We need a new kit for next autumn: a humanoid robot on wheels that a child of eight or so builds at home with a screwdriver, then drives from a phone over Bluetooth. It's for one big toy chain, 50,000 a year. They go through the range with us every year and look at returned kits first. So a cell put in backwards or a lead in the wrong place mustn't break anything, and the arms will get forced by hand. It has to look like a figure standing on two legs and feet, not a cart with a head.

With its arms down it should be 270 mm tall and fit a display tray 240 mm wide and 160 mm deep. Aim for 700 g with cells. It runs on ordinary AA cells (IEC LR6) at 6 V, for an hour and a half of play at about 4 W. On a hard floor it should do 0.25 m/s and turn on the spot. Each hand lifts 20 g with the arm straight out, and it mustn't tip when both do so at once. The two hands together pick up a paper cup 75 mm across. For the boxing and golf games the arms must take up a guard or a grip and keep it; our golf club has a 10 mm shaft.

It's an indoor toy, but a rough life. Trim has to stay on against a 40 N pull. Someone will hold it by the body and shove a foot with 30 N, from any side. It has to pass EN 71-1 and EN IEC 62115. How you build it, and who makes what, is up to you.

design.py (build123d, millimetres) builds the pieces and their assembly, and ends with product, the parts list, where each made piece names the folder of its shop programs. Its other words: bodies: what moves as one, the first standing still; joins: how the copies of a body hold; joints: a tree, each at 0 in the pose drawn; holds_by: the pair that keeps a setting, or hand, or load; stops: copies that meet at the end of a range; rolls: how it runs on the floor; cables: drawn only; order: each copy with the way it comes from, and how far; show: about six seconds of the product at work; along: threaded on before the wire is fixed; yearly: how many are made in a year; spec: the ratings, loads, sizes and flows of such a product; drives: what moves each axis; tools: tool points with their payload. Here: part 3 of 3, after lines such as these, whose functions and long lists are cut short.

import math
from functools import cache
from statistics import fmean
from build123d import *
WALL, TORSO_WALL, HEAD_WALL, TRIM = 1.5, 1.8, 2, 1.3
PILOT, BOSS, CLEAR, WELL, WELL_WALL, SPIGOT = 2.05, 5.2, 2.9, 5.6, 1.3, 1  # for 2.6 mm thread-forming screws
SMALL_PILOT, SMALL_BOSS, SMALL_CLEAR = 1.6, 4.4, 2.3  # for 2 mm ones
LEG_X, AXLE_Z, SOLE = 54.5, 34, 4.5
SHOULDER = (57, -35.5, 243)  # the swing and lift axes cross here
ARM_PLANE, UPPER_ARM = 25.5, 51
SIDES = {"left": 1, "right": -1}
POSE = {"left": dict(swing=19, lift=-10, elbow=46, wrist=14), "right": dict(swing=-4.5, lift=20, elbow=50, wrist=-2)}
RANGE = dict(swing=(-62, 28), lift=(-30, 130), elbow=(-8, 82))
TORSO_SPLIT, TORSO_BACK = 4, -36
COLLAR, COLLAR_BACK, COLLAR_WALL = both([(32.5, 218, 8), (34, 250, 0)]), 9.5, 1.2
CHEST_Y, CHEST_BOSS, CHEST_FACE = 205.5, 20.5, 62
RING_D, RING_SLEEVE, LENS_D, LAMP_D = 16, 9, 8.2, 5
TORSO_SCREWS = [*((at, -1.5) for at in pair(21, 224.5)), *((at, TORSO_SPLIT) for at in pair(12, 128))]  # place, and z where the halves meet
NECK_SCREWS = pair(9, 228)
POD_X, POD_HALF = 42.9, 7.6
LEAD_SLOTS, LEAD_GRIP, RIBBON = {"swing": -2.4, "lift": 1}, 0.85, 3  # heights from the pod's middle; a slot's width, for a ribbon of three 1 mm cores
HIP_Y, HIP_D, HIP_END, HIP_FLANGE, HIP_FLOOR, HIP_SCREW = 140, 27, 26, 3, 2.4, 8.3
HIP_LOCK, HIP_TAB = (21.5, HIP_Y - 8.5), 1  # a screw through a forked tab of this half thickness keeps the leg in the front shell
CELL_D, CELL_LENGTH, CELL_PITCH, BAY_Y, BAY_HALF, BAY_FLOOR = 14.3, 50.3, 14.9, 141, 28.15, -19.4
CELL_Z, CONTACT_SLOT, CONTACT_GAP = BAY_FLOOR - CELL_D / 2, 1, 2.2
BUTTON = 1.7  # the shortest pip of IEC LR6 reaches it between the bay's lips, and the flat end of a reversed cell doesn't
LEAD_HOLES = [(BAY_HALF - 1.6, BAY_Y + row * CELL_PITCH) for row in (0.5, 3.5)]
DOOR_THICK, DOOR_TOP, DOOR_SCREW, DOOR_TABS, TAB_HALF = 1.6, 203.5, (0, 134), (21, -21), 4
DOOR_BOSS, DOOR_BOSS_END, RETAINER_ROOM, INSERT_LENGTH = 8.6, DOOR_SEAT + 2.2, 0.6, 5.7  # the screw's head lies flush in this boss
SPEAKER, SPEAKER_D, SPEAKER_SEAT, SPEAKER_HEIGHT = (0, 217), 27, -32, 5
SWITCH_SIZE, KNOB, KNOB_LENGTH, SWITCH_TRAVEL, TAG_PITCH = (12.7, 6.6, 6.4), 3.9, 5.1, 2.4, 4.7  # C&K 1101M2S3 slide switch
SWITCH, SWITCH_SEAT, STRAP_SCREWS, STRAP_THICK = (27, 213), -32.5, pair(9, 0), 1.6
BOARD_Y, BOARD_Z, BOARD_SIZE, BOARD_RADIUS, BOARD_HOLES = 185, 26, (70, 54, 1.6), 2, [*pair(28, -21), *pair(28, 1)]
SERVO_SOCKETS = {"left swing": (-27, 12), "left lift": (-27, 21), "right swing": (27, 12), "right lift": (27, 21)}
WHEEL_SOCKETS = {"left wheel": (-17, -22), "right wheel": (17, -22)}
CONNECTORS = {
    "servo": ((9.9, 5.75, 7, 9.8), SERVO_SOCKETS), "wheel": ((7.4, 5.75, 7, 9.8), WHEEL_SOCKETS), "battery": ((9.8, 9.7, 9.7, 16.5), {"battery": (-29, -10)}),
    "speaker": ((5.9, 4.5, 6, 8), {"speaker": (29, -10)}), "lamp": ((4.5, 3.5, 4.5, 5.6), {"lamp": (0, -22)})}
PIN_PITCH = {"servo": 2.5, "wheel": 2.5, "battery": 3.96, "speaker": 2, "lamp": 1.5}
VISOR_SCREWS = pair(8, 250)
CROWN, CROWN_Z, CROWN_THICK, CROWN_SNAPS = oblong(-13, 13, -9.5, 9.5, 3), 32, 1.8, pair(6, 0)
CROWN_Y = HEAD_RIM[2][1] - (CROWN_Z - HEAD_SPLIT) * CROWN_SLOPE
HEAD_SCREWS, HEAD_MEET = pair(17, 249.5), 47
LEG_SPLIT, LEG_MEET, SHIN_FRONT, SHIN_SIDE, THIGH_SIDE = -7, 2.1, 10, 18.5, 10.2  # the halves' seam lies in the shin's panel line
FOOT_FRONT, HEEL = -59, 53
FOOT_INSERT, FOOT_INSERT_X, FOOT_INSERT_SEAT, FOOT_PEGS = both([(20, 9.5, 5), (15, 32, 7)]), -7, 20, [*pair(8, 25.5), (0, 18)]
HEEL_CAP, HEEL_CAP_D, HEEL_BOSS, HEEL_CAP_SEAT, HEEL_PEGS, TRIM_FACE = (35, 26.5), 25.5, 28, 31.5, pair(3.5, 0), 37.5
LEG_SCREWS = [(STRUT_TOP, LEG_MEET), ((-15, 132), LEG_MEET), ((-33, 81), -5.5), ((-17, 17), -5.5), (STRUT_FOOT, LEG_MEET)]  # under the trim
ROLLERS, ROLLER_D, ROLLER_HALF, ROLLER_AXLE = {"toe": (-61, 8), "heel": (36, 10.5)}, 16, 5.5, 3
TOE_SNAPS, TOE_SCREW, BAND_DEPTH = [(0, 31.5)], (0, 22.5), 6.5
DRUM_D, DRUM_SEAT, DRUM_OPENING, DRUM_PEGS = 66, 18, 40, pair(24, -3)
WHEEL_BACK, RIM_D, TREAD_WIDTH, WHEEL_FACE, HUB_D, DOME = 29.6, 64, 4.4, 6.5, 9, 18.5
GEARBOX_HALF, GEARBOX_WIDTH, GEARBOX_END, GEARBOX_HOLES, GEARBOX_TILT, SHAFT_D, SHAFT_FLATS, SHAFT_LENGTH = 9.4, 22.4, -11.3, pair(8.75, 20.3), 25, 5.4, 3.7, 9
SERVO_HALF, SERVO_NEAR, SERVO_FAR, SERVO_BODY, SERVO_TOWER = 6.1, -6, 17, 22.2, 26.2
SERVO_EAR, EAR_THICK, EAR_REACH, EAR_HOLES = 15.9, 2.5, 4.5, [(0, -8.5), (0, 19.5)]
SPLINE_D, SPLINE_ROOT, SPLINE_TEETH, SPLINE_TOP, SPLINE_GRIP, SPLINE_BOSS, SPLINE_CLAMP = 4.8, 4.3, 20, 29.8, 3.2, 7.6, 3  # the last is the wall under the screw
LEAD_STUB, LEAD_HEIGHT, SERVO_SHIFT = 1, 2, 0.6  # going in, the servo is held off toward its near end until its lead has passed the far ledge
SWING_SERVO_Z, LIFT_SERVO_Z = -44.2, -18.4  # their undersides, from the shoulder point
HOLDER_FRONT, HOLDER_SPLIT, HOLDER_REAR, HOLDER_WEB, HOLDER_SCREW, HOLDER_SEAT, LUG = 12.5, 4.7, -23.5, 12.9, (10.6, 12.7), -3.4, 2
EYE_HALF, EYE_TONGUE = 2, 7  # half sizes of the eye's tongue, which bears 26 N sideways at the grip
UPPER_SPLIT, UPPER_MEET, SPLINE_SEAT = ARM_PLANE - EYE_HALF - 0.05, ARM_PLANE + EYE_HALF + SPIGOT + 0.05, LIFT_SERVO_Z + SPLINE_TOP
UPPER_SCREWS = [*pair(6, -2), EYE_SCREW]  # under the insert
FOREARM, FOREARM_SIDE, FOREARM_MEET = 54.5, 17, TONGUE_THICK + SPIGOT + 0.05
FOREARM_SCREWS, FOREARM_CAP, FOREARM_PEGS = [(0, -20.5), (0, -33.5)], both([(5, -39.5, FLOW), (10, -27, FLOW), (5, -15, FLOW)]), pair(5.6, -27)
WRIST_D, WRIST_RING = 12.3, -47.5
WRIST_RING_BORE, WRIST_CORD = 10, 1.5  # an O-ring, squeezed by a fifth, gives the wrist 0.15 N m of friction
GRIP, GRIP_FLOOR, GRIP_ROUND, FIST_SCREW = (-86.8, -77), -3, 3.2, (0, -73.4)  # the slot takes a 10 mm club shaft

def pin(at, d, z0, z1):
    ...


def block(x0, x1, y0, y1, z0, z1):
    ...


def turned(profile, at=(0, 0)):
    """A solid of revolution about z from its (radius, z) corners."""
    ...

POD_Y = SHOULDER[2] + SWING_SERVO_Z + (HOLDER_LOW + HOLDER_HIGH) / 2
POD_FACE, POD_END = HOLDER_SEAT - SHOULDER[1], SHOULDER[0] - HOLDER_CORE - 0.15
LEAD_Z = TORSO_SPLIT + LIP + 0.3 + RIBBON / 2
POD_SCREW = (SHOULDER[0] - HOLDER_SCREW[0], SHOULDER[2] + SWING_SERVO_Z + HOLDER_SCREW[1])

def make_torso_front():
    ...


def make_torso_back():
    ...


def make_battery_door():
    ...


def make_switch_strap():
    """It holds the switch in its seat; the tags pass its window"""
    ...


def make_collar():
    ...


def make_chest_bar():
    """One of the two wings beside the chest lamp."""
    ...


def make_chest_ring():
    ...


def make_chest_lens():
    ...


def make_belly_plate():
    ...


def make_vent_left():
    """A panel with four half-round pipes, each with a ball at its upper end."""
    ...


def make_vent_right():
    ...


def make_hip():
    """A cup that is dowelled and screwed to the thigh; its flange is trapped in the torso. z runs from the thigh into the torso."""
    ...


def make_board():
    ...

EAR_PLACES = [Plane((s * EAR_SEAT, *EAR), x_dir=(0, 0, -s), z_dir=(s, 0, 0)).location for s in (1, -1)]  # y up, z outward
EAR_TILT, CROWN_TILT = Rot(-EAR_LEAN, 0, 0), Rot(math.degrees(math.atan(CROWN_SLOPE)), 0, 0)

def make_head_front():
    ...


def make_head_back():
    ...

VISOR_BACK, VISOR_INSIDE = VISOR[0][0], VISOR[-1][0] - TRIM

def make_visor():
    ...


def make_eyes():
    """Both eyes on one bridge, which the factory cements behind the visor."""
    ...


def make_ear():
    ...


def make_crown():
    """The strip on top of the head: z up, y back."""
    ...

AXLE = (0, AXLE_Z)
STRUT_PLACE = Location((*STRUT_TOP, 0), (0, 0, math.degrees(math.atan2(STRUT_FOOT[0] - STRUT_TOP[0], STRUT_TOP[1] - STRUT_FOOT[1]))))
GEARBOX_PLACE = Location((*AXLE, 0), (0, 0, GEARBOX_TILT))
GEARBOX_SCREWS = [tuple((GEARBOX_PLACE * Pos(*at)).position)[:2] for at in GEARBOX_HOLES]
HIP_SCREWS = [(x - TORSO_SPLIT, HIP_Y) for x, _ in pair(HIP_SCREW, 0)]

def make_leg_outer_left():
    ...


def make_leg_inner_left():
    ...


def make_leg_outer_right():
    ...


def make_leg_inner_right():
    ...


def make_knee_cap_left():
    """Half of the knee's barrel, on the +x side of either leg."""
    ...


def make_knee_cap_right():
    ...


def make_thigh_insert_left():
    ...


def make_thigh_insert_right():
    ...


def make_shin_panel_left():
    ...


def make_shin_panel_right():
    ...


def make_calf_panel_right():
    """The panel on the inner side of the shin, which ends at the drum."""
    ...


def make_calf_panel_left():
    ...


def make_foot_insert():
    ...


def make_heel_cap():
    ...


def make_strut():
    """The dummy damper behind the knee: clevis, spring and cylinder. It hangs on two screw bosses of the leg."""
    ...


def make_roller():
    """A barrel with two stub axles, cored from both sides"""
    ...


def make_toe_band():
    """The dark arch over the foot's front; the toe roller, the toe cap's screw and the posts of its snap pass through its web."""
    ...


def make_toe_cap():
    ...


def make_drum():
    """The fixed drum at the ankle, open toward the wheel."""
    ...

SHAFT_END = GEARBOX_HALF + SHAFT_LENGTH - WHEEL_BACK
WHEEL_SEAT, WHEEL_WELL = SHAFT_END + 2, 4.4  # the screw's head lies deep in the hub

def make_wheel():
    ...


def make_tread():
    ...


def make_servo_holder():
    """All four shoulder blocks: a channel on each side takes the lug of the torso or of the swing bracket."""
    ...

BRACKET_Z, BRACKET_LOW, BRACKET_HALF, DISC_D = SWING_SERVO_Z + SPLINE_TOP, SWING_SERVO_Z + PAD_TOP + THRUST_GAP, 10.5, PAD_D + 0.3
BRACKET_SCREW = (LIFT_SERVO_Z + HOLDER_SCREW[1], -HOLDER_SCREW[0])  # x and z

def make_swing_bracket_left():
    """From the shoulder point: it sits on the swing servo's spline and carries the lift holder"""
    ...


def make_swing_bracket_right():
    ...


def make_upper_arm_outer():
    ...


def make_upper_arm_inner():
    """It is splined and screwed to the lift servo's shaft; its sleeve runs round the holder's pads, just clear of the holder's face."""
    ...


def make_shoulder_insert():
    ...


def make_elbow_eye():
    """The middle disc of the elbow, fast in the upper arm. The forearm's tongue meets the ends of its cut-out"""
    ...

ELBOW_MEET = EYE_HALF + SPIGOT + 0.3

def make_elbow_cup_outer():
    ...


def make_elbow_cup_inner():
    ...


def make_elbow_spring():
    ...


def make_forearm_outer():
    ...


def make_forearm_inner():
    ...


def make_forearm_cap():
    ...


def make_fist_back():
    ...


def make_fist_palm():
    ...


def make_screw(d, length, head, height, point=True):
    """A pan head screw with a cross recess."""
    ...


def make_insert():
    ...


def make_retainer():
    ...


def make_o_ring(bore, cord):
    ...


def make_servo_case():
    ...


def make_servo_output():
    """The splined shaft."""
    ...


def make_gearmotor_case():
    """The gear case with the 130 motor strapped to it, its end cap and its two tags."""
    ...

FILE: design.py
def make_gearmotor_shaft():
    """z as on the wheel that it drives."""
    with BuildPart() as part:
        with BuildSketch(Plane.XY.offset(SHAFT_END)):
            Circle(SHAFT_D / 2)
            Rectangle(SHAFT_D + 1, SHAFT_FLATS, mode=Mode.INTERSECT)
        extrude(amount=1 - SHAFT_LENGTH)
        add([pin((0, 0), SHAFT_D, 1.6 - GEARBOX_HALF - WHEEL_BACK, SHAFT_END + 1 - SHAFT_LENGTH), pin((0, 0), 7, -WHEEL_BACK - 0.95, -WHEEL_BACK + 0.95)])
        add(pin((0, 0), SMALL_PILOT, SHAFT_END - 8, SHAFT_END), mode=Mode.SUBTRACT)
    return part.part


def make_cell():
    with BuildPart() as part:
        Cylinder(CELL_D / 2, CELL_LENGTH - 1.2, align=(Align.CENTER, Align.CENTER, Align.MIN))
        chamfer(part.edges().filter_by(GeomType.CIRCLE), 0.4)
        add(pin((0, 0), 5.1, 1, CELL_LENGTH))
    return part.part


def make_contact(*poles):
    """A plate with a button for a cell's plus, a conical spring for a minus, or one of each; z toward the cell, y toward the bay's floor."""
    half, spring = (len(poles) * CELL_PITCH - CONTACT_GAP) / 2, 2 * BAY_HALF - CELL_LENGTH - BUTTON + 0.3
    with BuildPart() as part:
        add(block(-half, half, -CELL_D / 2, CELL_D / 2, 0, 0.4))
        add([block(s * half, s * (half - 1.6), -3, CELL_D / 2, 0, CONTACT_SLOT - 0.03) for s in (1, -1)])
        for k, pole in enumerate(poles):
            at = ((k - (len(poles) - 1) / 2) * CELL_PITCH, 0)
            coils = [(r - 0.3 * t, 0.4 + (spring - 0.4) * (t + dz) / 5) for t in range(5) for r, dz in ((3.9, 0), (4.3, 0.5))]
            add(turned([(3.9, 0.2), *coils, (2.6, spring), (2.1, spring), (3.4, 0.2)] if pole == "minus" else [(3, 0.2), (2, BUTTON), (0, BUTTON), (0, BUTTON - 0.4), (1.7, BUTTON - 0.4), (2.4, 0.2)], at))
            add(pin(at, 4.4, -1, 0.5), mode=Mode.SUBTRACT)
    return part.part


def make_speaker():
    with BuildPart() as part:
        with BuildSketch(Plane.XZ):
            Polygon((0, 1.2), (SPEAKER_D / 2 - 2, 0.4), (SPEAKER_D / 2 - 2, 0), (SPEAKER_D / 2, 0), (SPEAKER_D / 2, 2.2), (9, 3), (8.5, SPEAKER_HEIGHT), (0, SPEAKER_HEIGHT), align=None)
        revolve(axis=Axis.Z)
    return part.part


def make_lamp():
    with BuildPart() as part:
        Cylinder(LAMP_D / 2, 8.6, align=(Align.CENTER, Align.CENTER, Align.MIN))
        fillet(part.edges().sort_by(Axis.Z)[-1], 2.3)
        add([pin((0, 0), 5.8, 0, 1), *(block(x - 0.25, x + 0.25, -0.25, 0.25, -4, 0) for x in (1.25, -1.25))])
    return part.part


def make_switch_body():
    """Its face lies on z = 0, its body and three tags above."""
    length, width, depth = SWITCH_SIZE
    slot, slider = (KNOB + SWITCH_TRAVEL) / 2, length / 2 - 0.8
    with BuildPart() as part:
        add([block(-length / 2, length / 2, -width / 2, width / 2, 0, depth), *(block(x - 0.4, x + 0.4, -1, 1, depth, depth + 4.7) for x in (-TAG_PITCH, 0, TAG_PITCH))])
        add([block(-slot, slot, -KNOB / 2 - 0.05, KNOB / 2 + 0.05, -1, 3.05), block(-slider, slider, -2.6, 2.6, 1.45, 3.05)], mode=Mode.SUBTRACT)
    return part.part


def make_switch_knob():
    with BuildPart() as part:
        add([block(-KNOB / 2, KNOB / 2, -KNOB / 2, KNOB / 2, -KNOB_LENGTH, 3), block(-4, 4, -2.5, 2.5, 1.5, 3)])
    return part.part


def make_socket(kind):
    """A JST header, with the key slot in its wall."""
    length, depth, height, _ = CONNECTORS[kind][0]
    x, y = length / 2 - depth / 7, depth / 2 - depth / 7
    with BuildPart() as part:
        Box(length, depth, height, align=(Align.CENTER, Align.CENTER, Align.MIN))
        add([block(-x, x, -y, y, height * 2 / 7, height + 1), block(-0.75, 0.75, -depth, 0, height / 2, height + 1)], mode=Mode.SUBTRACT)
    return part.part


def make_plug(kind):
    length, depth, height, top = CONNECTORS[kind][0]
    x, y = length / 2 - depth / 7 + 0.02, depth / 2 - depth / 7 + 0.02
    with BuildPart() as part:
        add([block(-x, x, -y, y, height * 2 / 7, top), block(-length / 2, length / 2, -y, y, top - 0.8, top), block(-0.6, 0.6, 0.1 - depth / 2, 0, height / 2 + 0.5, top)])
    return part.part


# ---------------------------------------------------------------- places
TORSO, FLIP = Plane.XZ.location, Rot(0, 180, 0)
BOARD = TORSO * Pos(0, BOARD_Y, BOARD_Z) * FLIP
LEG = {n: Pos(s * LEG_X, 0, 0) * Plane.YZ.location for n, s in SIDES.items()}  # a right leg's pieces are mirrored in this frame


def on_leg(n, at, z, way=1):
    """A place on a leg, z outward from its middle plane, facing outward (way 1) or inward (-1)."""
    return LEG[n] * Pos(*at, SIDES[n] * z) * (Rot() if SIDES[n] * way > 0 else FLIP)


def arm_frames(n):
    s, pose = SIDES[n], POSE[n]
    point = Pos(s * SHOULDER[0], *SHOULDER[1:])
    swing, outward = point * Rot(0, 0, s * pose["swing"]), Plane((0, 0, 0), x_dir=(0, s, 0), z_dir=(s, 0, 0)).location
    upper = swing * Rot(-pose["lift"], 0, 0) * outward
    elbow = upper * Pos(0, -UPPER_ARM, ARM_PLANE)
    forearm = elbow * Rot(0, 0, -s * pose["elbow"])
    return dict(swing=swing, upper=upper, elbow=elbow, forearm=forearm, fist=forearm * Rot(0, s * pose["wrist"], 0),
                swing_servo=point * Pos(0, 0, SWING_SERVO_Z), lift_servo=swing * Rot(0, s * 90, 0) * Pos(0, 0, LIFT_SERVO_Z))


ARM = {n: arm_frames(n) for n in SIDES}
SERVOS = {f"{n} {axis}": ARM[n][f"{axis}_servo"] for axis in ("swing", "lift") for n in SIDES}
OUTPUTS = [*(ARM[n]["swing"] * Pos(0, 0, SWING_SERVO_Z) for n in SIDES), *(ARM[n]["upper"] * Pos(0, 0, LIFT_SERVO_Z) for n in SIDES)]
WHEEL = {n: on_leg(n, AXLE, -WHEEL_BACK, -1) for n in SIDES}
GEARBOX = {n: LEG[n] * GEARBOX_PLACE * (Rot() if s > 0 else FLIP) for n, s in SIDES.items()}
TOE_PLACE = {n: Pos(s * LEG_X, FOOT_FRONT, 0) * TORSO for n, s in SIDES.items()}
CELL_ROWS = [BAY_Y + (k + 0.5) * CELL_PITCH for k in range(4)]
SOCKETS = {n: BOARD * Pos(*at, BOARD_SIZE[2]) * Rot(0, 0, 180 * (n in SERVO_SOCKETS and at[0] > 0)) for _, spots in CONNECTORS.values() for n, at in spots.items()}
PLUG_TOP = {n: sizes[-1] for sizes, spots in CONNECTORS.values() for n in spots}
SWITCH_PLACE = TORSO * Pos(*SWITCH, SWITCH_SEAT)
CROWN_PLACE = Pos(0, -CROWN_Z, CROWN_Y + 0.03) * CROWN_TILT


def in_bay(s, y):
    """On the bay's wall at the robot's left (s 1) or right, facing the cells."""
    return TORSO * Plane((s * BAY_HALF, y, CELL_Z), x_dir=(0, -s, 0), z_dir=(-s, 0, 0)).location


SCREWS = {  # 2.6 x 8
    "torso": [TORSO * Pos(*at, meet - WALL) * FLIP for at, meet in TORSO_SCREWS],
    "neck": [TORSO * Pos(*at, COLLAR_BACK - 0.8 * TORSO_WALL) * FLIP for at in NECK_SCREWS],
    "board": [BOARD * Pos(*at, BOARD_SIZE[2]) for at in BOARD_HOLES],
    "head": [TORSO * Pos(*at, HEAD_MEET - WALL) * FLIP for at in HEAD_SCREWS],
    "visor": [TORSO * Pos(*at, VISOR_BACK) * FLIP for at in VISOR_SCREWS],
    **{f"{n} leg": [on_leg(n, at, meet + WALL) for at, meet in LEG_SCREWS] for n in SIDES},
    **{f"{n} hip": [on_leg(n, at, -THIGH_SIDE - HIP_FLOOR, -1) for at in HIP_SCREWS] for n in SIDES},
    **{f"{n} hip lock": [TORSO * Pos(s * HIP_LOCK[0], HIP_LOCK[1], TORSO_SPLIT - HIP_TAB - 0.05) * FLIP] for n, s in SIDES.items()},
    **{f"{n} toe": [TOE_PLACE[n] * Pos(*TOE_SCREW, TRIM + WALL)] for n in SIDES},
    **{f"{n} upper arm": [ARM[n]["upper"] * Pos(*at, UPPER_MEET + WALL) for at in UPPER_SCREWS] for n in SIDES},
    **{f"{n} elbow": [ARM[n]["forearm"] * Pos(0, 0, ELBOW_MEET + WALL)] for n in SIDES},
    **{f"{n} forearm": [ARM[n]["forearm"] * Pos(*at, FOREARM_MEET + WALL) for at in FOREARM_SCREWS] for n in SIDES},
    **{f"{n} fist": [ARM[n]["fist"] * Pos(*FIST_SCREW, SPIGOT + WALL)] for n in SIDES}}
SMALL_SCREWS = {  # 2 x 8
    "switch": [SWITCH_PLACE * Pos(*at, SWITCH_SIZE[2] + STRAP_THICK) for at in STRAP_SCREWS],
    **{f"{n} ears": [place * Pos(*at, SERVO_EAR + EAR_THICK) for at in EAR_HOLES] for n, place in SERVOS.items()},
    **{f"{n} pod": [TORSO * Pos(s * POD_SCREW[0], POD_SCREW[1], POD_FACE - LUG) * FLIP] for n, s in SIDES.items()},
    **{f"{n} swing spline": [ARM[n]["swing"] * Pos(0, 0, BRACKET_Z + SPLINE_CLAMP)] for n in SIDES},
    **{f"{n} bracket": [ARM[n]["swing"] * Pos(s * BRACKET_SCREW[0], LUG - HOLDER_SEAT, BRACKET_SCREW[1]) * Rot(-90, 0, 0)] for n, s in SIDES.items()},
    **{f"{n} lift spline": [ARM[n]["upper"] * Pos(0, 0, SPLINE_SEAT + SPLINE_CLAMP)] for n in SIDES},
    **{f"{n} wheel": [WHEEL[n] * Pos(0, 0, WHEEL_SEAT)] for n in SIDES}}
LONG_SCREWS = {f"{n} gearmotor": [on_leg(n, at, GEARBOX_HALF) for at in GEARBOX_SCREWS] for n in SIDES}  # 2.6 x 25


def copies(places, part):
    return [place * part for place in places]


def every(groups):
    return [place for group in groups.values() for place in group]


def arms(frame):
    return [ARM[n][frame] for n in SIDES]


if __name__ == "__main__":
    assembly = Compound(children=[
        TORSO * make_torso_front(),  # Torso front-1
        TORSO * make_torso_back(),  # Torso back-1
        TORSO * make_battery_door(),  # Battery door-1
        TORSO * make_collar(),  # Collar-1
        *copies([TORSO * Pos(0, CHEST_Y) * Rot(0, 0, a) for a in (0, 180)], make_chest_bar()),  # Chest bar
        TORSO * Pos(0, CHEST_Y, CHEST_FACE) * make_chest_ring(),  # Chest ring-1
        TORSO * Pos(0, CHEST_Y, CHEST_FACE + 3) * make_chest_lens(),  # Chest lens-1
        TORSO * make_belly_plate(),  # Belly plate-1
        TORSO * make_vent_left(),  # Vent left-1
        TORSO * make_vent_right(),  # Vent right-1
        TORSO * make_head_front(),  # Head front-1
        TORSO * make_head_back(),  # Head back-1
        TORSO * make_visor(),  # Visor-1
        TORSO * make_eyes(),  # Eyes-1
        *copies([TORSO * place * EAR_TILT for place in EAR_PLACES], make_ear()),  # Ear
        CROWN_PLACE * make_crown(),  # Crown-1
        *copies([on_leg(n, (-TORSO_SPLIT, HIP_Y), -THIGH_SIDE, -1) for n in SIDES], make_hip()),  # Hip
        LEG["left"] * make_leg_outer_left(),  # Leg outer left-1
        LEG["left"] * make_leg_inner_left(),  # Leg inner left-1
        LEG["right"] * make_leg_outer_right(),  # Leg outer right-1
        LEG["right"] * make_leg_inner_right(),  # Leg inner right-1
        *copies(LEG.values(), make_knee_cap_left()),  # Knee cap left
        *copies(LEG.values(), make_knee_cap_right()),  # Knee cap right
        LEG["left"] * make_thigh_insert_left(),  # Thigh insert left-1
        LEG["right"] * make_thigh_insert_right(),  # Thigh insert right-1
        LEG["left"] * make_shin_panel_left(),  # Shin panel left-1
        LEG["right"] * make_shin_panel_right(),  # Shin panel right-1
        LEG["left"] * make_calf_panel_left(),  # Calf panel left-1
        LEG["right"] * make_calf_panel_right(),  # Calf panel right-1
        *copies([on_leg(n, (FOOT_INSERT_X, 0), 0) for n in SIDES], make_foot_insert()),  # Foot insert
        *copies([on_leg(n, HEEL_CAP, HEEL_CAP_SEAT) for n in SIDES], make_heel_cap()),  # Heel cap
        *copies([LEG[n] * STRUT_PLACE for n in SIDES], make_strut()),  # Strut
        *copies(TOE_PLACE.values(), make_toe_band()),  # Toe band
        *copies([place * Pos(0, 0, TRIM) for place in TOE_PLACE.values()], make_toe_cap()),  # Toe cap
        *copies([on_leg(n, AXLE, -DRUM_SEAT, -1) for n in SIDES], make_drum()),  # Drum
        *copies(WHEEL.values(), make_wheel()),  # Wheel
        *copies(WHEEL.values(), make_tread()),  # Tread
        *copies([on_leg(n, at, 0) for at in ROLLERS.values() for n in SIDES], make_roller()),  # Roller
        *copies(GEARBOX.values(), make_gearmotor_case()),  # Gearmotor
        *copies(WHEEL.values(), make_gearmotor_shaft()),  # Gearmotor shaft
        *copies([place * Plane.XZ.location for place in SERVOS.values()], make_servo_holder()),  # Servo holder
        *copies(SERVOS.values(), make_servo_case()),  # Servo
        *copies(OUTPUTS, make_servo_output()),  # Servo output
        ARM["left"]["swing"] * make_swing_bracket_left(),  # Swing bracket left-1
        ARM["right"]["swing"] * make_swing_bracket_right(),  # Swing bracket right-1
        *copies(arms("upper"), make_upper_arm_inner()),  # Upper arm inner
        *copies(arms("upper"), make_upper_arm_outer()),  # Upper arm outer
        *copies(arms("upper"), make_shoulder_insert()),  # Shoulder insert
        *copies([ARM["left"]["elbow"], ARM["right"]["elbow"] * FLIP], make_elbow_eye()),  # Elbow eye
        *copies(arms("forearm"), make_elbow_cup_inner()),  # Elbow cup inner
        *copies(arms("forearm"), make_elbow_cup_outer()),  # Elbow cup outer
        *copies([place * Pos(0, 0, EYE_HALF) for place in arms("forearm")], make_elbow_spring()),  # Elbow spring
        *copies(arms("forearm"), make_forearm_inner()),  # Forearm inner
        *copies(arms("forearm"), make_forearm_outer()),  # Forearm outer
        *copies(arms("forearm"), make_forearm_cap()),  # Forearm cap
        *copies(arms("fist"), make_fist_palm()),  # Fist palm
        *copies(arms("fist"), make_fist_back()),  # Fist back
        *copies([place * Pos(0, WRIST_RING, 0) * Rot(90, 0, 0) for place in arms("fist")], make_o_ring(WRIST_RING_BORE, WRIST_CORD)),  # Wrist ring
        BOARD * make_board(),  # Board-1
        *copies([SOCKETS[n] for n in SERVO_SOCKETS], make_socket("servo")),  # Servo socket
        *copies([SOCKETS[n] for n in SERVO_SOCKETS], make_plug("servo")),  # Servo plug
        *copies([SOCKETS[n] for n in WHEEL_SOCKETS], make_socket("wheel")),  # Socket
        *copies([SOCKETS[n] for n in WHEEL_SOCKETS], make_plug("wheel")),  # Plug
        SOCKETS["battery"] * make_socket("battery"),  # Battery socket-1
        SOCKETS["battery"] * make_plug("battery"),  # Battery plug-1
        SOCKETS["speaker"] * make_socket("speaker"),  # Speaker socket-1
        SOCKETS["speaker"] * make_plug("speaker"),  # Speaker plug-1
        SOCKETS["lamp"] * make_socket("lamp"),  # Lamp socket-1
        SOCKETS["lamp"] * make_plug("lamp"),  # Lamp plug-1
        TORSO * Pos(0, CHEST_Y, CHEST_FACE - 6) * make_lamp(),  # Chest lamp-1
        TORSO * Pos(*SPEAKER, SPEAKER_SEAT) * make_speaker(),  # Speaker-1
        SWITCH_PLACE * Pos(0, 0, SWITCH_SIZE[2]) * make_switch_strap(),  # Switch strap-1
        SWITCH_PLACE * make_switch_body(),  # Power switch-1
        SWITCH_PLACE * Pos(SWITCH_TRAVEL / 2, 0) * make_switch_knob(),  # Power switch knob-1
        in_bay(1, CELL_ROWS[0]) * make_contact("minus"),  # Minus contact-1
        in_bay(1, CELL_ROWS[3]) * make_contact("plus"),  # Plus contact-1
        *copies([in_bay(-1, BAY_Y + k * CELL_PITCH) for k in (1, 3)], make_contact("plus", "minus")),  # Bridge contact
        in_bay(1, BAY_Y + 2 * CELL_PITCH) * make_contact("minus", "plus"),  # Middle contact-1
        *copies([in_bay((-1) ** k, y) * Pos(0, 0, 2 * BAY_HALF - CELL_LENGTH - BUTTON) for k, y in enumerate(CELL_ROWS)], make_cell()),  # Cell
        TORSO * Pos(*DOOR_SCREW, DOOR_BOSS_END - 1.4) * FLIP * make_screw(3, 8, 5.6, 2.4, point=False),  # Door screw-1
        TORSO * Pos(*DOOR_SCREW, DOOR_BOSS_END + 0.05) * make_retainer(),  # Door screw retainer-1
        TORSO * Pos(*DOOR_SCREW, DOOR_BOSS_END + RETAINER_ROOM) * FLIP * make_insert(),  # Door insert-1
        *copies(every(SCREWS), make_screw(2.6, 8, 4.9, 2.16)),  # Screw
        *copies(every(SMALL_SCREWS), make_screw(2, 8, 3.8, 1.66)),  # Small screw
        *copies(every(LONG_SCREWS), make_screw(2.6, 25, 4.9, 2.16)),  # Long screw
    ])


# ---------------------------------------------------------------- the product
def screws(*keys):
    """The names of the screws in these groups."""
    named = [(key, f"{kind}-{k + 1}") for kind, groups in (("Screw", SCREWS), ("Small screw", SMALL_SCREWS), ("Long screw", LONG_SCREWS))
             for k, key in enumerate(key for key, group in groups.items() for _ in group)]
    return [name for key, name in named if key in keys]


def point(place, *at):
    return [round(v, 3) for v in (place * Pos(*at)).position]


def way(place, *to):
    return [round(v, 6) for v in (place * Pos(*to)).position - place.position]


def put(names, direction=None, travel=30, **more):
    return {"put": [names] if isinstance(names, str) else names, **({"from": direction, "travel": travel} if direction else {}), **more}


def past_lead(servo):
    """A servo's way out of its holder, with a step aside where its lead passes the ledge."""
    return [way(servo, 0, 0, 6.5), way(servo, 0, -SERVO_SHIFT, 0), way(servo, 0, 0, 30)]


def lead(d, colours, across, *stops, tags=(), notch=None, plug=None):
    """Cores that run side by side through points (body, [x, y, z]); they start spread along across, or each on its tag.

    From the point that notch counts to the next, they lie straight and one behind the other. With plug, each ends in its own way of it, the first core at pin 1.
    """
    stops = [*stops, *fixed(*to_plug(plug))] if plug else stops
    at, side, sides = [Vector(*p) for _, p in stops], Vector(*across), []
    steps = [(q - p).normalized() for p, q in zip(at, at[1:])]
    headings = [(a + b).normalized() for a, b in zip(steps[:1] + steps, steps + steps[-1:])]
    if notch:
        headings[notch] = headings[notch + 1] = steps[notch]
    for k, heading in enumerate(headings):
        side = Vector(0, math.copysign(1, side.Y), 0) if k == notch else (side - heading * side.dot(heading)).normalized()
        sides.append(side)
    cores = []
    for k, colour in enumerate(colours):
        points = [p + side * d * (k - (len(colours) - 1) / 2) for p, side in zip(at, sides)]
        points[:1] = [tags[k]] if tags else points[:1]
        points[-2:] = to_plug(plug, k + 1, len(colours)) if plug else points[-2:]
        through = [[name, [round(v, 2) for v in p], [round(v, 3) for v in heading]] for (name, _), p, heading in zip(stops, points, headings)]
        cores.append({"d": d, "finish": f"{colour} plastic", "through": through})
    return cores


def to_plug(name, number=1, ways=1):
    """Straight into the way that meets the header's pin of this number."""
    x = (number - (ways + 1) / 2) * next(PIN_PITCH[kind] for kind, (_, spots) in CONNECTORS.items() if name in spots)
    return [point(SOCKETS[name], x, 0, z) for z in (PLUG_TOP[name] + 4, PLUG_TOP[name])]


def fixed(*points):
    return [("frame", list(p)) for p in points]


FRONT, BACK, UP = [0, -1, 0], [0, 1, 0], [0, 0, 1]
SERVO_CORES, PAIR_CORES = ["brown", "red", "orange"], ["black", "red"]
bodies, joins, joints, stops, drives, tools, cables, leg_steps, arm_steps = {"frame": ["Torso front-1"]}, [], [], [], [], [], [], [], []
for k, (n, s) in enumerate(SIDES.items(), 1):
    frames, pose, out, into = ARM[n], POSE[n], [s, 0, 0], [-s, 0, 0]
    c = lambda *names, k=k: [f"{name}-{k}" for name in names]
    one = lambda name, k=k: f"{name}-{k}"
    outer, inner, bracket = f"Leg outer {n}-1", f"Leg inner {n}-1", f"Swing bracket {n}-1"
    knees = c("Knee cap left", "Knee cap right")[::s]
    trim = [f"Thigh insert {n}-1", f"Shin panel {n}-1", *c("Foot insert", "Heel cap")]
    bodies |= {
        f"{n} wheel": [*c("Wheel", "Tread", "Gearmotor shaft"), *screws(f"{n} wheel")],
        f"{n} toe roller": [one("Roller")], f"{n} heel roller": [one("Roller", k + 2)],
        f"{n} shoulder": [bracket, one("Servo output"), *c("Servo holder", "Servo", k=k + 2), *screws(f"{n} swing spline", f"{n} bracket", f"{n} lift ears")],
        f"{n} upper arm": [*c("Upper arm inner", "Upper arm outer", "Shoulder insert", "Elbow eye"), one("Servo output", k + 2), *screws(f"{n} upper arm", f"{n} lift spline")],
        f"{n} forearm": [*c("Forearm inner", "Forearm outer", "Forearm cap", "Elbow cup inner", "Elbow cup outer", "Elbow spring"), *screws(f"{n} forearm", f"{n} elbow")],
        f"{n} fist": [*c("Fist palm", "Fist back", "Wrist ring"), *screws(f"{n} fist")]}
    joins += [[name, outer, "press"] for name in (*trim, knees[0])] + [[name, inner, "press"] for name in (f"Calf panel {n}-1", knees[1], one("Drum"))]
    joins += [[inner, outer, "press"], [*c("Tread", "Wheel"), "press"], [*c("Shoulder insert", "Upper arm outer"), "press"], [*c("Forearm cap", "Forearm outer"), "press"],
              [one("Chest bar"), "Torso front-1", "press"], [f"Vent {n}-1", "Torso front-1", "press"], [one("Ear"), "Head front-1", "snap"], [one("Toe cap"), outer, "snap"]]
    span = lambda axis: [limit - pose[axis] for limit in RANGE[axis]]
    shoulder, across = point(frames["swing"], 0, 0, 0), way(frames["swing"], -1, 0, 0)
    joints += [
        {"name": f"{n} wheel", "type": "hinge", "on": "frame", "moves": f"{n} wheel", "at": point(WHEEL[n], 0, 0, SHAFT_END), "axis": [1, 0, 0]},
        *({"name": f"{n} {end} roller", "type": "hinge", "on": "frame", "moves": f"{n} {end} roller", "at": [s * LEG_X, *at], "axis": [1, 0, 0]} for end, at in ROLLERS.items()),
        {"name": f"{n} swing", "type": "hinge", "on": "frame", "moves": f"{n} shoulder", "at": shoulder, "axis": [0, 0, s], "range": span("swing")},
        {"name": f"{n} lift", "type": "hinge", "on": f"{n} shoulder", "moves": f"{n} upper arm", "at": shoulder, "axis": across, "range": span("lift")},
        {"name": f"{n} elbow", "type": "hinge", "on": f"{n} upper arm", "moves": f"{n} forearm", "at": point(frames["elbow"], 0, 0, 0), "axis": across, "range": span("elbow"),
         "after": {f"{n} lift": 60 - pose["lift"]}, "holds_by": c("Elbow spring", "Elbow eye")},
        {"name": f"{n} wrist", "type": "hinge", "on": f"{n} forearm", "moves": f"{n} fist", "at": point(frames["forearm"], 0, -FOREARM, 0), "axis": way(frames["forearm"], 0, s, 0),
         "holds_by": c("Wrist ring", "Forearm inner")}]
    stops += [{"joint": f"{n} elbow", "at": limit, "between": c("Elbow cup inner", "Elbow eye")} for limit in span("elbow")]
    drives += [  # the servos' lasting torque is an estimate, 45% of their stall
        {"joint": f"{n} wheel", "by": c("Gearmotor", "Gearmotor shaft"), "rated": 0.066, "peak": 0.265, "speed": 520},
        {"joint": f"{n} swing", "by": c("Servo", "Servo output"), "rated": 0.08, "peak": 0.18, "speed": 400},
        {"joint": f"{n} lift", "by": c("Servo", "Servo output", k=k + 2), "rated": 0.08, "peak": 0.18, "speed": 400}]
    tools += [{"on": one("Fist palm"), "at": point(frames["fist"], 0, fmean(GRIP), GRIP_FLOOR), "payload_kg": 0.02}]

    leg_steps += [{"group": f"{n} leg", "steps": [
        put(inner), put(c("Gearmotor", "Gearmotor shaft"), out, 40), put(screws(f"{n} gearmotor"), out, 40),
        put([one("Roller"), one("Roller", k + 2), one("Strut")], out), put(outer, out, 45), put(screws(f"{n} leg"), out, 45),
        put([*trim, knees[0]], out), put([f"Calf panel {n}-1", knees[1], one("Drum")], into), put(one("Toe band"), FRONT), put(one("Toe cap"), FRONT), put(screws(f"{n} toe"), FRONT),
        put(one("Hip"), into), put(screws(f"{n} hip"), into),
        {"group": f"{n} wheel", "steps": [put(one("Wheel")), put(one("Tread"), out, 30)]}, put(f"@{n} wheel", into, 35), put(screws(f"{n} wheel"), into, 45)]}]
    side, other, ahead, behind = way(frames["swing"], s, 0, 0), way(frames["swing"], -s, 0, 0), way(frames["swing"], 0, -1, 0), way(frames["swing"], 0, 1, 0)
    arm_steps += [
        {"group": f"{n} swing drive", "steps": [put(one("Servo holder")), put(c("Servo", "Servo output"), path=past_lead(frames["swing_servo"])), put(screws(f"{n} swing ears"), UP), put(bracket, UP), put(screws(f"{n} swing spline"), UP)]},
        {"group": f"{n} lift drive", "steps": [put(one("Servo holder", k + 2)), put(c("Servo", "Servo output", k=k + 2), path=past_lead(frames["lift_servo"])), put(screws(f"{n} lift ears"), side)]},
        {"group": f"{n} fist", "steps": [
            put(one("Fist palm")), put(one("Fist back"), way(frames["fist"], 0, 0, 1)), put(screws(f"{n} fist"), way(frames["fist"], 0, 0, 1)), put(one("Wrist ring"), way(frames["fist"], 0, 1, 0), 12)]},
        {"group": f"{n} elbow", "steps": [put(one("Elbow cup outer")), put(one("Elbow spring"), other), put(one("Elbow eye"), other), put(one("Elbow cup inner"), other), put(screws(f"{n} elbow"), side)]},
        {"group": f"{n} forearm", "steps": [
            put(one("Forearm inner")), put(f"@{n} elbow", side), put(f"@{n} fist", side, 40), put(one("Forearm outer"), side), put(screws(f"{n} forearm"), side), put(one("Forearm cap"), side)]},
        {"group": f"{n} arm", "steps": [
            put(f"@{n} swing drive"), put(f"@{n} lift drive", ahead, 45), put(screws(f"{n} bracket"), behind, 35), put(one("Upper arm inner"), side), put(screws(f"{n} lift spline"), side),
            put(f"@{n} forearm", side, 45), put(one("Upper arm outer"), side), put(screws(f"{n} upper arm"), side), put(one("Shoulder insert"), side)]}]

    mirror_x = lambda *points: [(s * x, y, z) for x, y, z in points]
    in_notch = lambda axis: [(x, -LEAD_Z, POD_Y + LEAD_SLOTS[axis]) for x in (POD_X + 1, POD_X - 3.5)]
    cables += lead(1, SERVO_CORES, out, *fixed(
        point(frames["swing_servo"], 0, SERVO_FAR + LEAD_STUB, LEAD_HEIGHT), *mirror_x((54, -13, 202.5), (53.5, -9.5, 207.5), (50.5, -8.5, 212), *in_notch("swing"), (34, -5, 209.5), (31.5, -3, 201))), notch=4, plug=f"{n} swing")
    cables += lead(1, SERVO_CORES, [0, 0, -1], *((f"{n} shoulder", point(frames["lift_servo"], 0, SERVO_FAR + y, LEAD_HEIGHT)) for y in (LEAD_STUB, 8)), *fixed(
        *mirror_x((48, 6, 238), (55, 8, 226), (53, -3, 217), *in_notch("lift"), (31.5, -2.5, 216.5), (28, -1.5, 209.5))), notch=5, plug=f"{n} lift")
    cables += lead(1.2, PAIR_CORES, way(GEARBOX[n], 1, 0, 0), *fixed(
        point(GEARBOX[n], 0, 50, 8), point(GEARBOX[n], 0, 57, 5), *mirror_x((LEG_X, -38, 94), (LEG_X, -42, 103), (LEG_X, -37, 114),
                                                                           (57, -28, 129), (58.5, -18, 141), (58, -8, 142), (52, -4, HIP_Y), (45, -4, HIP_Y), (27, -4, 142), (19, -1, 156.5))),
        tags=[point(GEARBOX[n], x, 50, 8) for x in (-4.5, 4.5)], plug=f"{n} wheel")

# Supply: four AA cells, 6 V -> 6 A slide switch -> 10 A battery plug (20 AWG) -> resettable 3 A fuse and reverse-polarity FET -> 6 V rail.
#   It carries 0.7 A in play, 2.4 A with all six drives at rated torque, and at most 5.4 A: 4 x 0.65 (servos stalled) + 2 x 1.25 (the bridge's limit) + 0.3.
# Arms: a FET switch and a shunt for each arm -> two 3-way plugs -> servos (pulses from the module, potentiometer inside).
#   The module reads the shunts, backs a blocked arm off, and switches the drives off if the current stays for 0.5 s.
# Wheels: DRV8833 bridge (1.5 A a side, limited to 1.25 A, which gives the stated peak) -> a resettable 0.5 A fuse each -> two 2-way plugs -> gearmotors.
# One enable line with a pull-down wakes the bridge and both arm switches, so nothing moves at switch-on or in a reset. A transistor drives the speaker, a pin the lamp.
# 3.3 V rail, 0.35 A: a boost converter ahead of the regulator holds it for the Bluetooth module while the cells sag to 2 V. A divider reads the cells; the firmware ramps the drives, and starts them in turn.
# The firmware stops all motors when the link is lost
MINUS_LEAD, PLUS_LEAD = ([point(TORSO, x + dx, y, BAY_FLOOR + dz) for dx, dz in ((1.1, -1), (0, 1), (-1, 3.6))] for x, y in LEAD_HOLES)
TAG_END = SWITCH_SIZE[2] + 4.7

cables += [  # the back's leads lie in loops, so that it can be held 60 mm off while they are plugged in
    *lead(1.6, ["red"], UP, *fixed(*PLUS_LEAD, (25, 10, 200), (26.5, 14, 210), point(SWITCH_PLACE, 0, 0, TAG_END))),
    *lead(1.6, ["red"], UP, *fixed(point(SWITCH_PLACE, TAG_PITCH, 0, TAG_END), (31.5, 13, 212), (27, 5, 205), (12, 6, 200), (5, 6, 184), (8, 5, 168), (18, 6, 166), (25, 3, 172), *to_plug("battery", 2, 2))),
    *lead(1.6, ["black"], UP, *fixed(*MINUS_LEAD, (21.5, 11, 147.8), (12, 12, 152), (5, 13, 166), (7, 12, 186), (19, 11, 192), (30, 6, 183), *to_plug("battery", 1, 2))),
    *lead(1, PAIR_CORES[::-1], [0, 0, -1], *fixed(point(TORSO, -10, SPEAKER[1] - 3, SPEAKER_SEAT + 2.7), (-11, 22, 212), (-10, 12, 204), (-9, 11, 180), (-12, 10, 164), (-22, 8, 162), (-28, 0, 171)), plug="speaker"),
    *lead(1, PAIR_CORES, [-1, 0, 0], *fixed(point(TORSO, 0, CHEST_Y, CHEST_FACE - 10), (0, -40, 206), (-1, -31, 212.5), (-2, -24, 213.8), (-4, -13, 207), (-4, -2, 185), (-1, -3, 168)),
          tags=[point(TORSO, x, CHEST_Y, CHEST_FACE - 10) for x in (1.25, -1.25)], plug="lamp")]

WHITE, DARK, BLACK, GREEN = "#f3f3f0 plastic", "#54484b plastic", "#2a2426 plastic", "#a6c832 plastic"
MOULDED = {
    WHITE: ["Torso front", "Torso back", "Battery door", "Switch strap", "Head front", "Head back", "Hip", "Leg outer left", "Leg inner left", "Leg outer right", "Leg inner right", "Toe cap",
            "Upper arm inner", "Upper arm outer", "Forearm inner", "Forearm outer"],
    DARK: ["Chest bar", "Belly plate", "Ear", "Crown", "Knee cap left", "Knee cap right", "Thigh insert left", "Thigh insert right", "Shin panel left", "Shin panel right",
           "Calf panel left", "Calf panel right", "Heel cap", "Strut", "Toe band", "Drum", "Wheel", "Tread", "Roller", "Shoulder insert", "Elbow eye", "Elbow cup inner", "Elbow cup outer",
           "Forearm cap", "Fist palm", "Fist back"],
    "#41383a plastic": ["Visor", "Servo holder", "Swing bracket left", "Swing bracket right"],
    BLACK: ["Collar", "Vent left", "Vent right"], GREEN: ["Eyes", "Chest lens", "Foot insert"], "#cfd0cf plastic": ["Chest ring"]}
NOT_ABS = {"Tread": "TPE", "Chest lens": "PC", **dict.fromkeys(["Roller", "Elbow eye", "Swing bracket left", "Swing bracket right"], "acetal (POM)")}
SERVO_NAME = "9 g micro servo SG90, 6 V, 0.18 N m stall, 250:1 gearbox, with potentiometer"
GEARMOTOR_NAME = "TT gearmotor, 130 motor with 100 nF suppression capacitor, 120:1 gearbox, 3 to 6 V, 0.265 N m stall"
SWITCH_NAME, CONTACT = "slide switch C&K 1101M2S3, 6 A at 28 V DC", {"material": "spring steel", "finish": "nickel", "flexible": True}
CONTACTS = ["Minus contact-1", "Plus contact-1", "Bridge contact-1", "Bridge contact-2", "Middle contact-1"]
HEADERS = [(f"{kind} socket-{k}".lstrip().capitalize(), f"{kind} plug-{k}".lstrip().capitalize())
           for kind, count in (("servo", len(SERVO_SOCKETS)), ("", len(WHEEL_SOCKETS)), ("battery", 1), ("speaker", 1), ("lamp", 1)) for k in range(1, count + 1)]
HOUSING = {"material": "PA6", "finish": "white plastic"}

product = {
    "name": "Buildable wheeled humanoid toy robot",
    "yearly": 50000,
    "pieces": {
        **{name: {"folder": name.lower().replace(" ", "_"), "material": NOT_ABS.get(name, "ABS"), "finish": finish} for finish, names in MOULDED.items() for name in names},
        "Elbow spring": {"folder": "elbow_spring", "material": "stainless steel 304", "finish": "stainless steel"},
        "Board": {"folder": "board", "material": "FR4", "finish": "green"},
        "Servo": {"bought": SERVO_NAME, "material": "ABS", "finish": "black plastic", "grams": 8.5},
        "Servo output": {"bought": SERVO_NAME, "material": "acetal (POM)", "finish": "black plastic", "grams": 0.5},
        "Gearmotor": {"bought": GEARMOTOR_NAME, "material": "ABS", "finish": "yellow plastic", "grams": 29},
        "Gearmotor shaft": {"bought": GEARMOTOR_NAME, "material": "acetal (POM)", "finish": "white plastic", "grams": 1},
        "Wrist ring": {"bought": "ORING 10x1.5"},
        "Servo socket": {"bought": "JST B3B-XH-A header, 3 A", "grams": 0.3, **HOUSING}, "Servo plug": {"bought": "JST XHP-3 keyed plug, 3 A", "grams": 0.3, **HOUSING},
        "Socket": {"bought": "JST B2B-XH-A header, 3 A", "grams": 0.2, **HOUSING}, "Plug": {"bought": "JST XHP-2 keyed plug, 3 A", "grams": 0.2, **HOUSING},
        "Battery socket": {"bought": "JST B2P-VH-FB-B header, 10 A", "grams": 0.8, **HOUSING}, "Battery plug": {"bought": "JST VHR-2N keyed plug, 10 A", "grams": 0.7, **HOUSING},
        "Speaker socket": {"bought": "JST B2B-PH-K header, 2 A", "grams": 0.1, **HOUSING}, "Speaker plug": {"bought": "JST PHR-2 keyed plug, 2 A", "grams": 0.1, **HOUSING},
        "Lamp socket": {"bought": "JST B2B-ZR header, 1 A", "grams": 0.1, **HOUSING}, "Lamp plug": {"bought": "JST ZHR-2 keyed plug, 1 A", "grams": 0.1, **HOUSING},
        "Chest lamp": {"bought": "LED 5", "finish": "green plastic"},
        "Speaker": {"bought": "speaker 27 mm, 32 ohm 0.5 W", "material": "ABS", "finish": "black plastic", "grams": 5},
        "Power switch": {"bought": SWITCH_NAME, "material": "steel DC01", "finish": "nickel", "grams": 2},
        "Power switch knob": {"bought": SWITCH_NAME, "material": "acetal (POM)", "finish": "black plastic", "grams": 0.1},
        "Minus contact": {"bought": "AA battery contact, conical spring", "grams": 0.6, **CONTACT},
        "Plus contact": {"bought": "AA battery contact, button", "grams": 0.5, **CONTACT},
        "Bridge contact": {"bought": "AA battery contact, button and conical spring", "grams": 1.1, **CONTACT},
        "Middle contact": {"bought": "AA battery contact, conical spring and button", "grams": 1.1, **CONTACT},
        "Cell": {"bought": "CELL AA", "grams": 23},
        "Door screw": {"bought": "ISO7045 M3x8"}, "Door insert": {"bought": "INSERT M3x5.7"},
        "Door screw retainer": {"bought": "captive-screw retaining washer M3", "material": "PA6", "finish": "white plastic", "grams": 0.02},
        "Screw": {"bought": "TAPPING 2.6x8"}, "Small screw": {"bought": "TAPPING 2x8"}, "Long screw": {"bought": "TAPPING 2.6x25"}},
    "bodies": {**bodies, "switch knob": ["Power switch knob-1"]},
    "joins": [*joins, ["Belly plate-1", "Torso front-1", "press"], ["Crown-1", "Head front-1", "snap"],
              ["Chest ring-1", "Torso front-1", "glue"], ["Chest lens-1", "Chest ring-1", "glue"], ["Chest lamp-1", "Chest ring-1", "glue"], ["Eyes-1", "Visor-1", "glue"],  # at the factory
              ["Speaker-1", "Torso back-1", "glue"],  # round its rim, at the factory
              ["Door insert-1", "Torso back-1", "press"],  # its knurl is melted into the boss
              *([header, "Board-1", "solder"] for header, _ in HEADERS),
              *([plug, header, "press"] for header, plug in HEADERS)],  # each plug clicks behind its friction lock
    "joints": [*joints, {"name": "power", "type": "slide", "on": "frame", "moves": "switch knob", "at": point(SWITCH_PLACE, 0, 0, 2), "axis": [-1, 0, 0], "range": [0, SWITCH_TRAVEL],
                         "holds_by": ["Power switch knob-1", "Power switch-1"]}],  # by the detent inside the switch
    "stops": [*stops, *({"joint": "power", "at": at, "between": ["Power switch knob-1", "Power switch-1"]} for at in (0, SWITCH_TRAVEL))],
    "drives": drives,
    "tools": tools,
    "rolls": {"along": FRONT, "wheels": [[f"{n} {what}", f"{piece}-{k}"] for what, piece in (("wheel", "Tread"), ("toe roller", "Roller")) for k, n in enumerate(SIDES, 1)]},
    "cables": cables,
    "order": [
        put("Torso front-1"),
        put(["Chest bar-1", "Chest bar-2", "Belly plate-1", "Vent left-1", "Vent right-1", "Chest ring-1"], FRONT), put("Chest lens-1", FRONT), put("Chest lamp-1", BACK, 60), put("Collar-1", FRONT, 60),
        {"group": "face", "steps": [put("Visor-1"), put("Eyes-1", BACK)]},
        {"group": "head", "steps": [put("Head front-1"), put("@face", [0, 0, -1], 40), put(screws("visor"), BACK), put("Head back-1", BACK),
                                    put(screws("head"), BACK, 40), *(put(f"Ear-{k}", way(TORSO * place * EAR_TILT, 0, 0, 1)) for k, place in enumerate(EAR_PLACES, 1)),
                                    put("Crown-1", way(CROWN_PLACE, 0, 0, 1))]},
        put("@head", FRONT, 60), put(screws("neck"), BACK),
        {"group": "board", "steps": [put("Board-1"), put([header for header, _ in HEADERS], BACK)]},
        put("@board", BACK, 70), put(screws("board"), BACK, 40),
        *arm_steps, *(step for n in SIDES for step in (put(f"@{n} arm", FRONT, 70), put(screws(f"{n} pod"), BACK, 40))),
        *leg_steps, *(step for n in SIDES for step in (put(f"@{n} leg", BACK, 120), put(screws(f"{n} hip lock"), BACK, 40))),
        put([plug for _, plug in HEADERS], BACK),  # the plugs come on their leads; the battery's and the speaker's go in while the back is held near
        {"group": "back", "steps": [put("Torso back-1"), put("Door insert-1", BACK), put("Speaker-1", FRONT, 45),
                                    put(["Power switch-1", "Power switch knob-1"], FRONT, 45), put("Switch strap-1", FRONT, 45), put(screws("switch"), FRONT, 45), put(CONTACTS, BACK)]},  # barbs hold the contacts in their slots
        put("@back", BACK, 60), put(screws("torso"), BACK, 50), put([f"Cell-{k}" for k in range(1, 5)], BACK),
        # the retainer is pushed on the screw behind the door at the factory, and the three go on together
        put("Door screw retainer-1", BACK), put("Battery door-1", turn={"at": [0, -TORSO_BACK, DOOR_TOP], "axis": [1, 0, 0], "angle": 12}, path=[[0, 0.8, -3], [0, 30, 0]]), put("Door screw-1", BACK)],
    "show": [
        {"light": True, "seconds": 0.3},
        {"move": {"roll": 120, "left swing": -19, "left lift": 30}, "seconds": 1.2},
        {"move": {"right lift": 45, "right swing": -22, "left lift": 5}, "seconds": 0.6},
        {"move": {"right lift": 0, "right swing": 12, "left lift": 75, "left swing": -52}, "seconds": 0.7},
        {"move": {"right lift": 105, "right swing": 30, "left lift": 125, "left swing": 6}, "seconds": 1},
        {"move": {"right lift": 15, "right swing": -12, "left lift": 50, "left swing": -37, "roll": 40}, "seconds": 1.2},
        {"move": {"right lift": 0, "right swing": 0, "left lift": 0, "left swing": 0, "roll": 0}, "seconds": 1.3}],
    "spec": {"size": [None, None, 270], "grams": 700, "volts": 6, "watts": 4, "run_hours": 1.5, "use": "toy"},
}
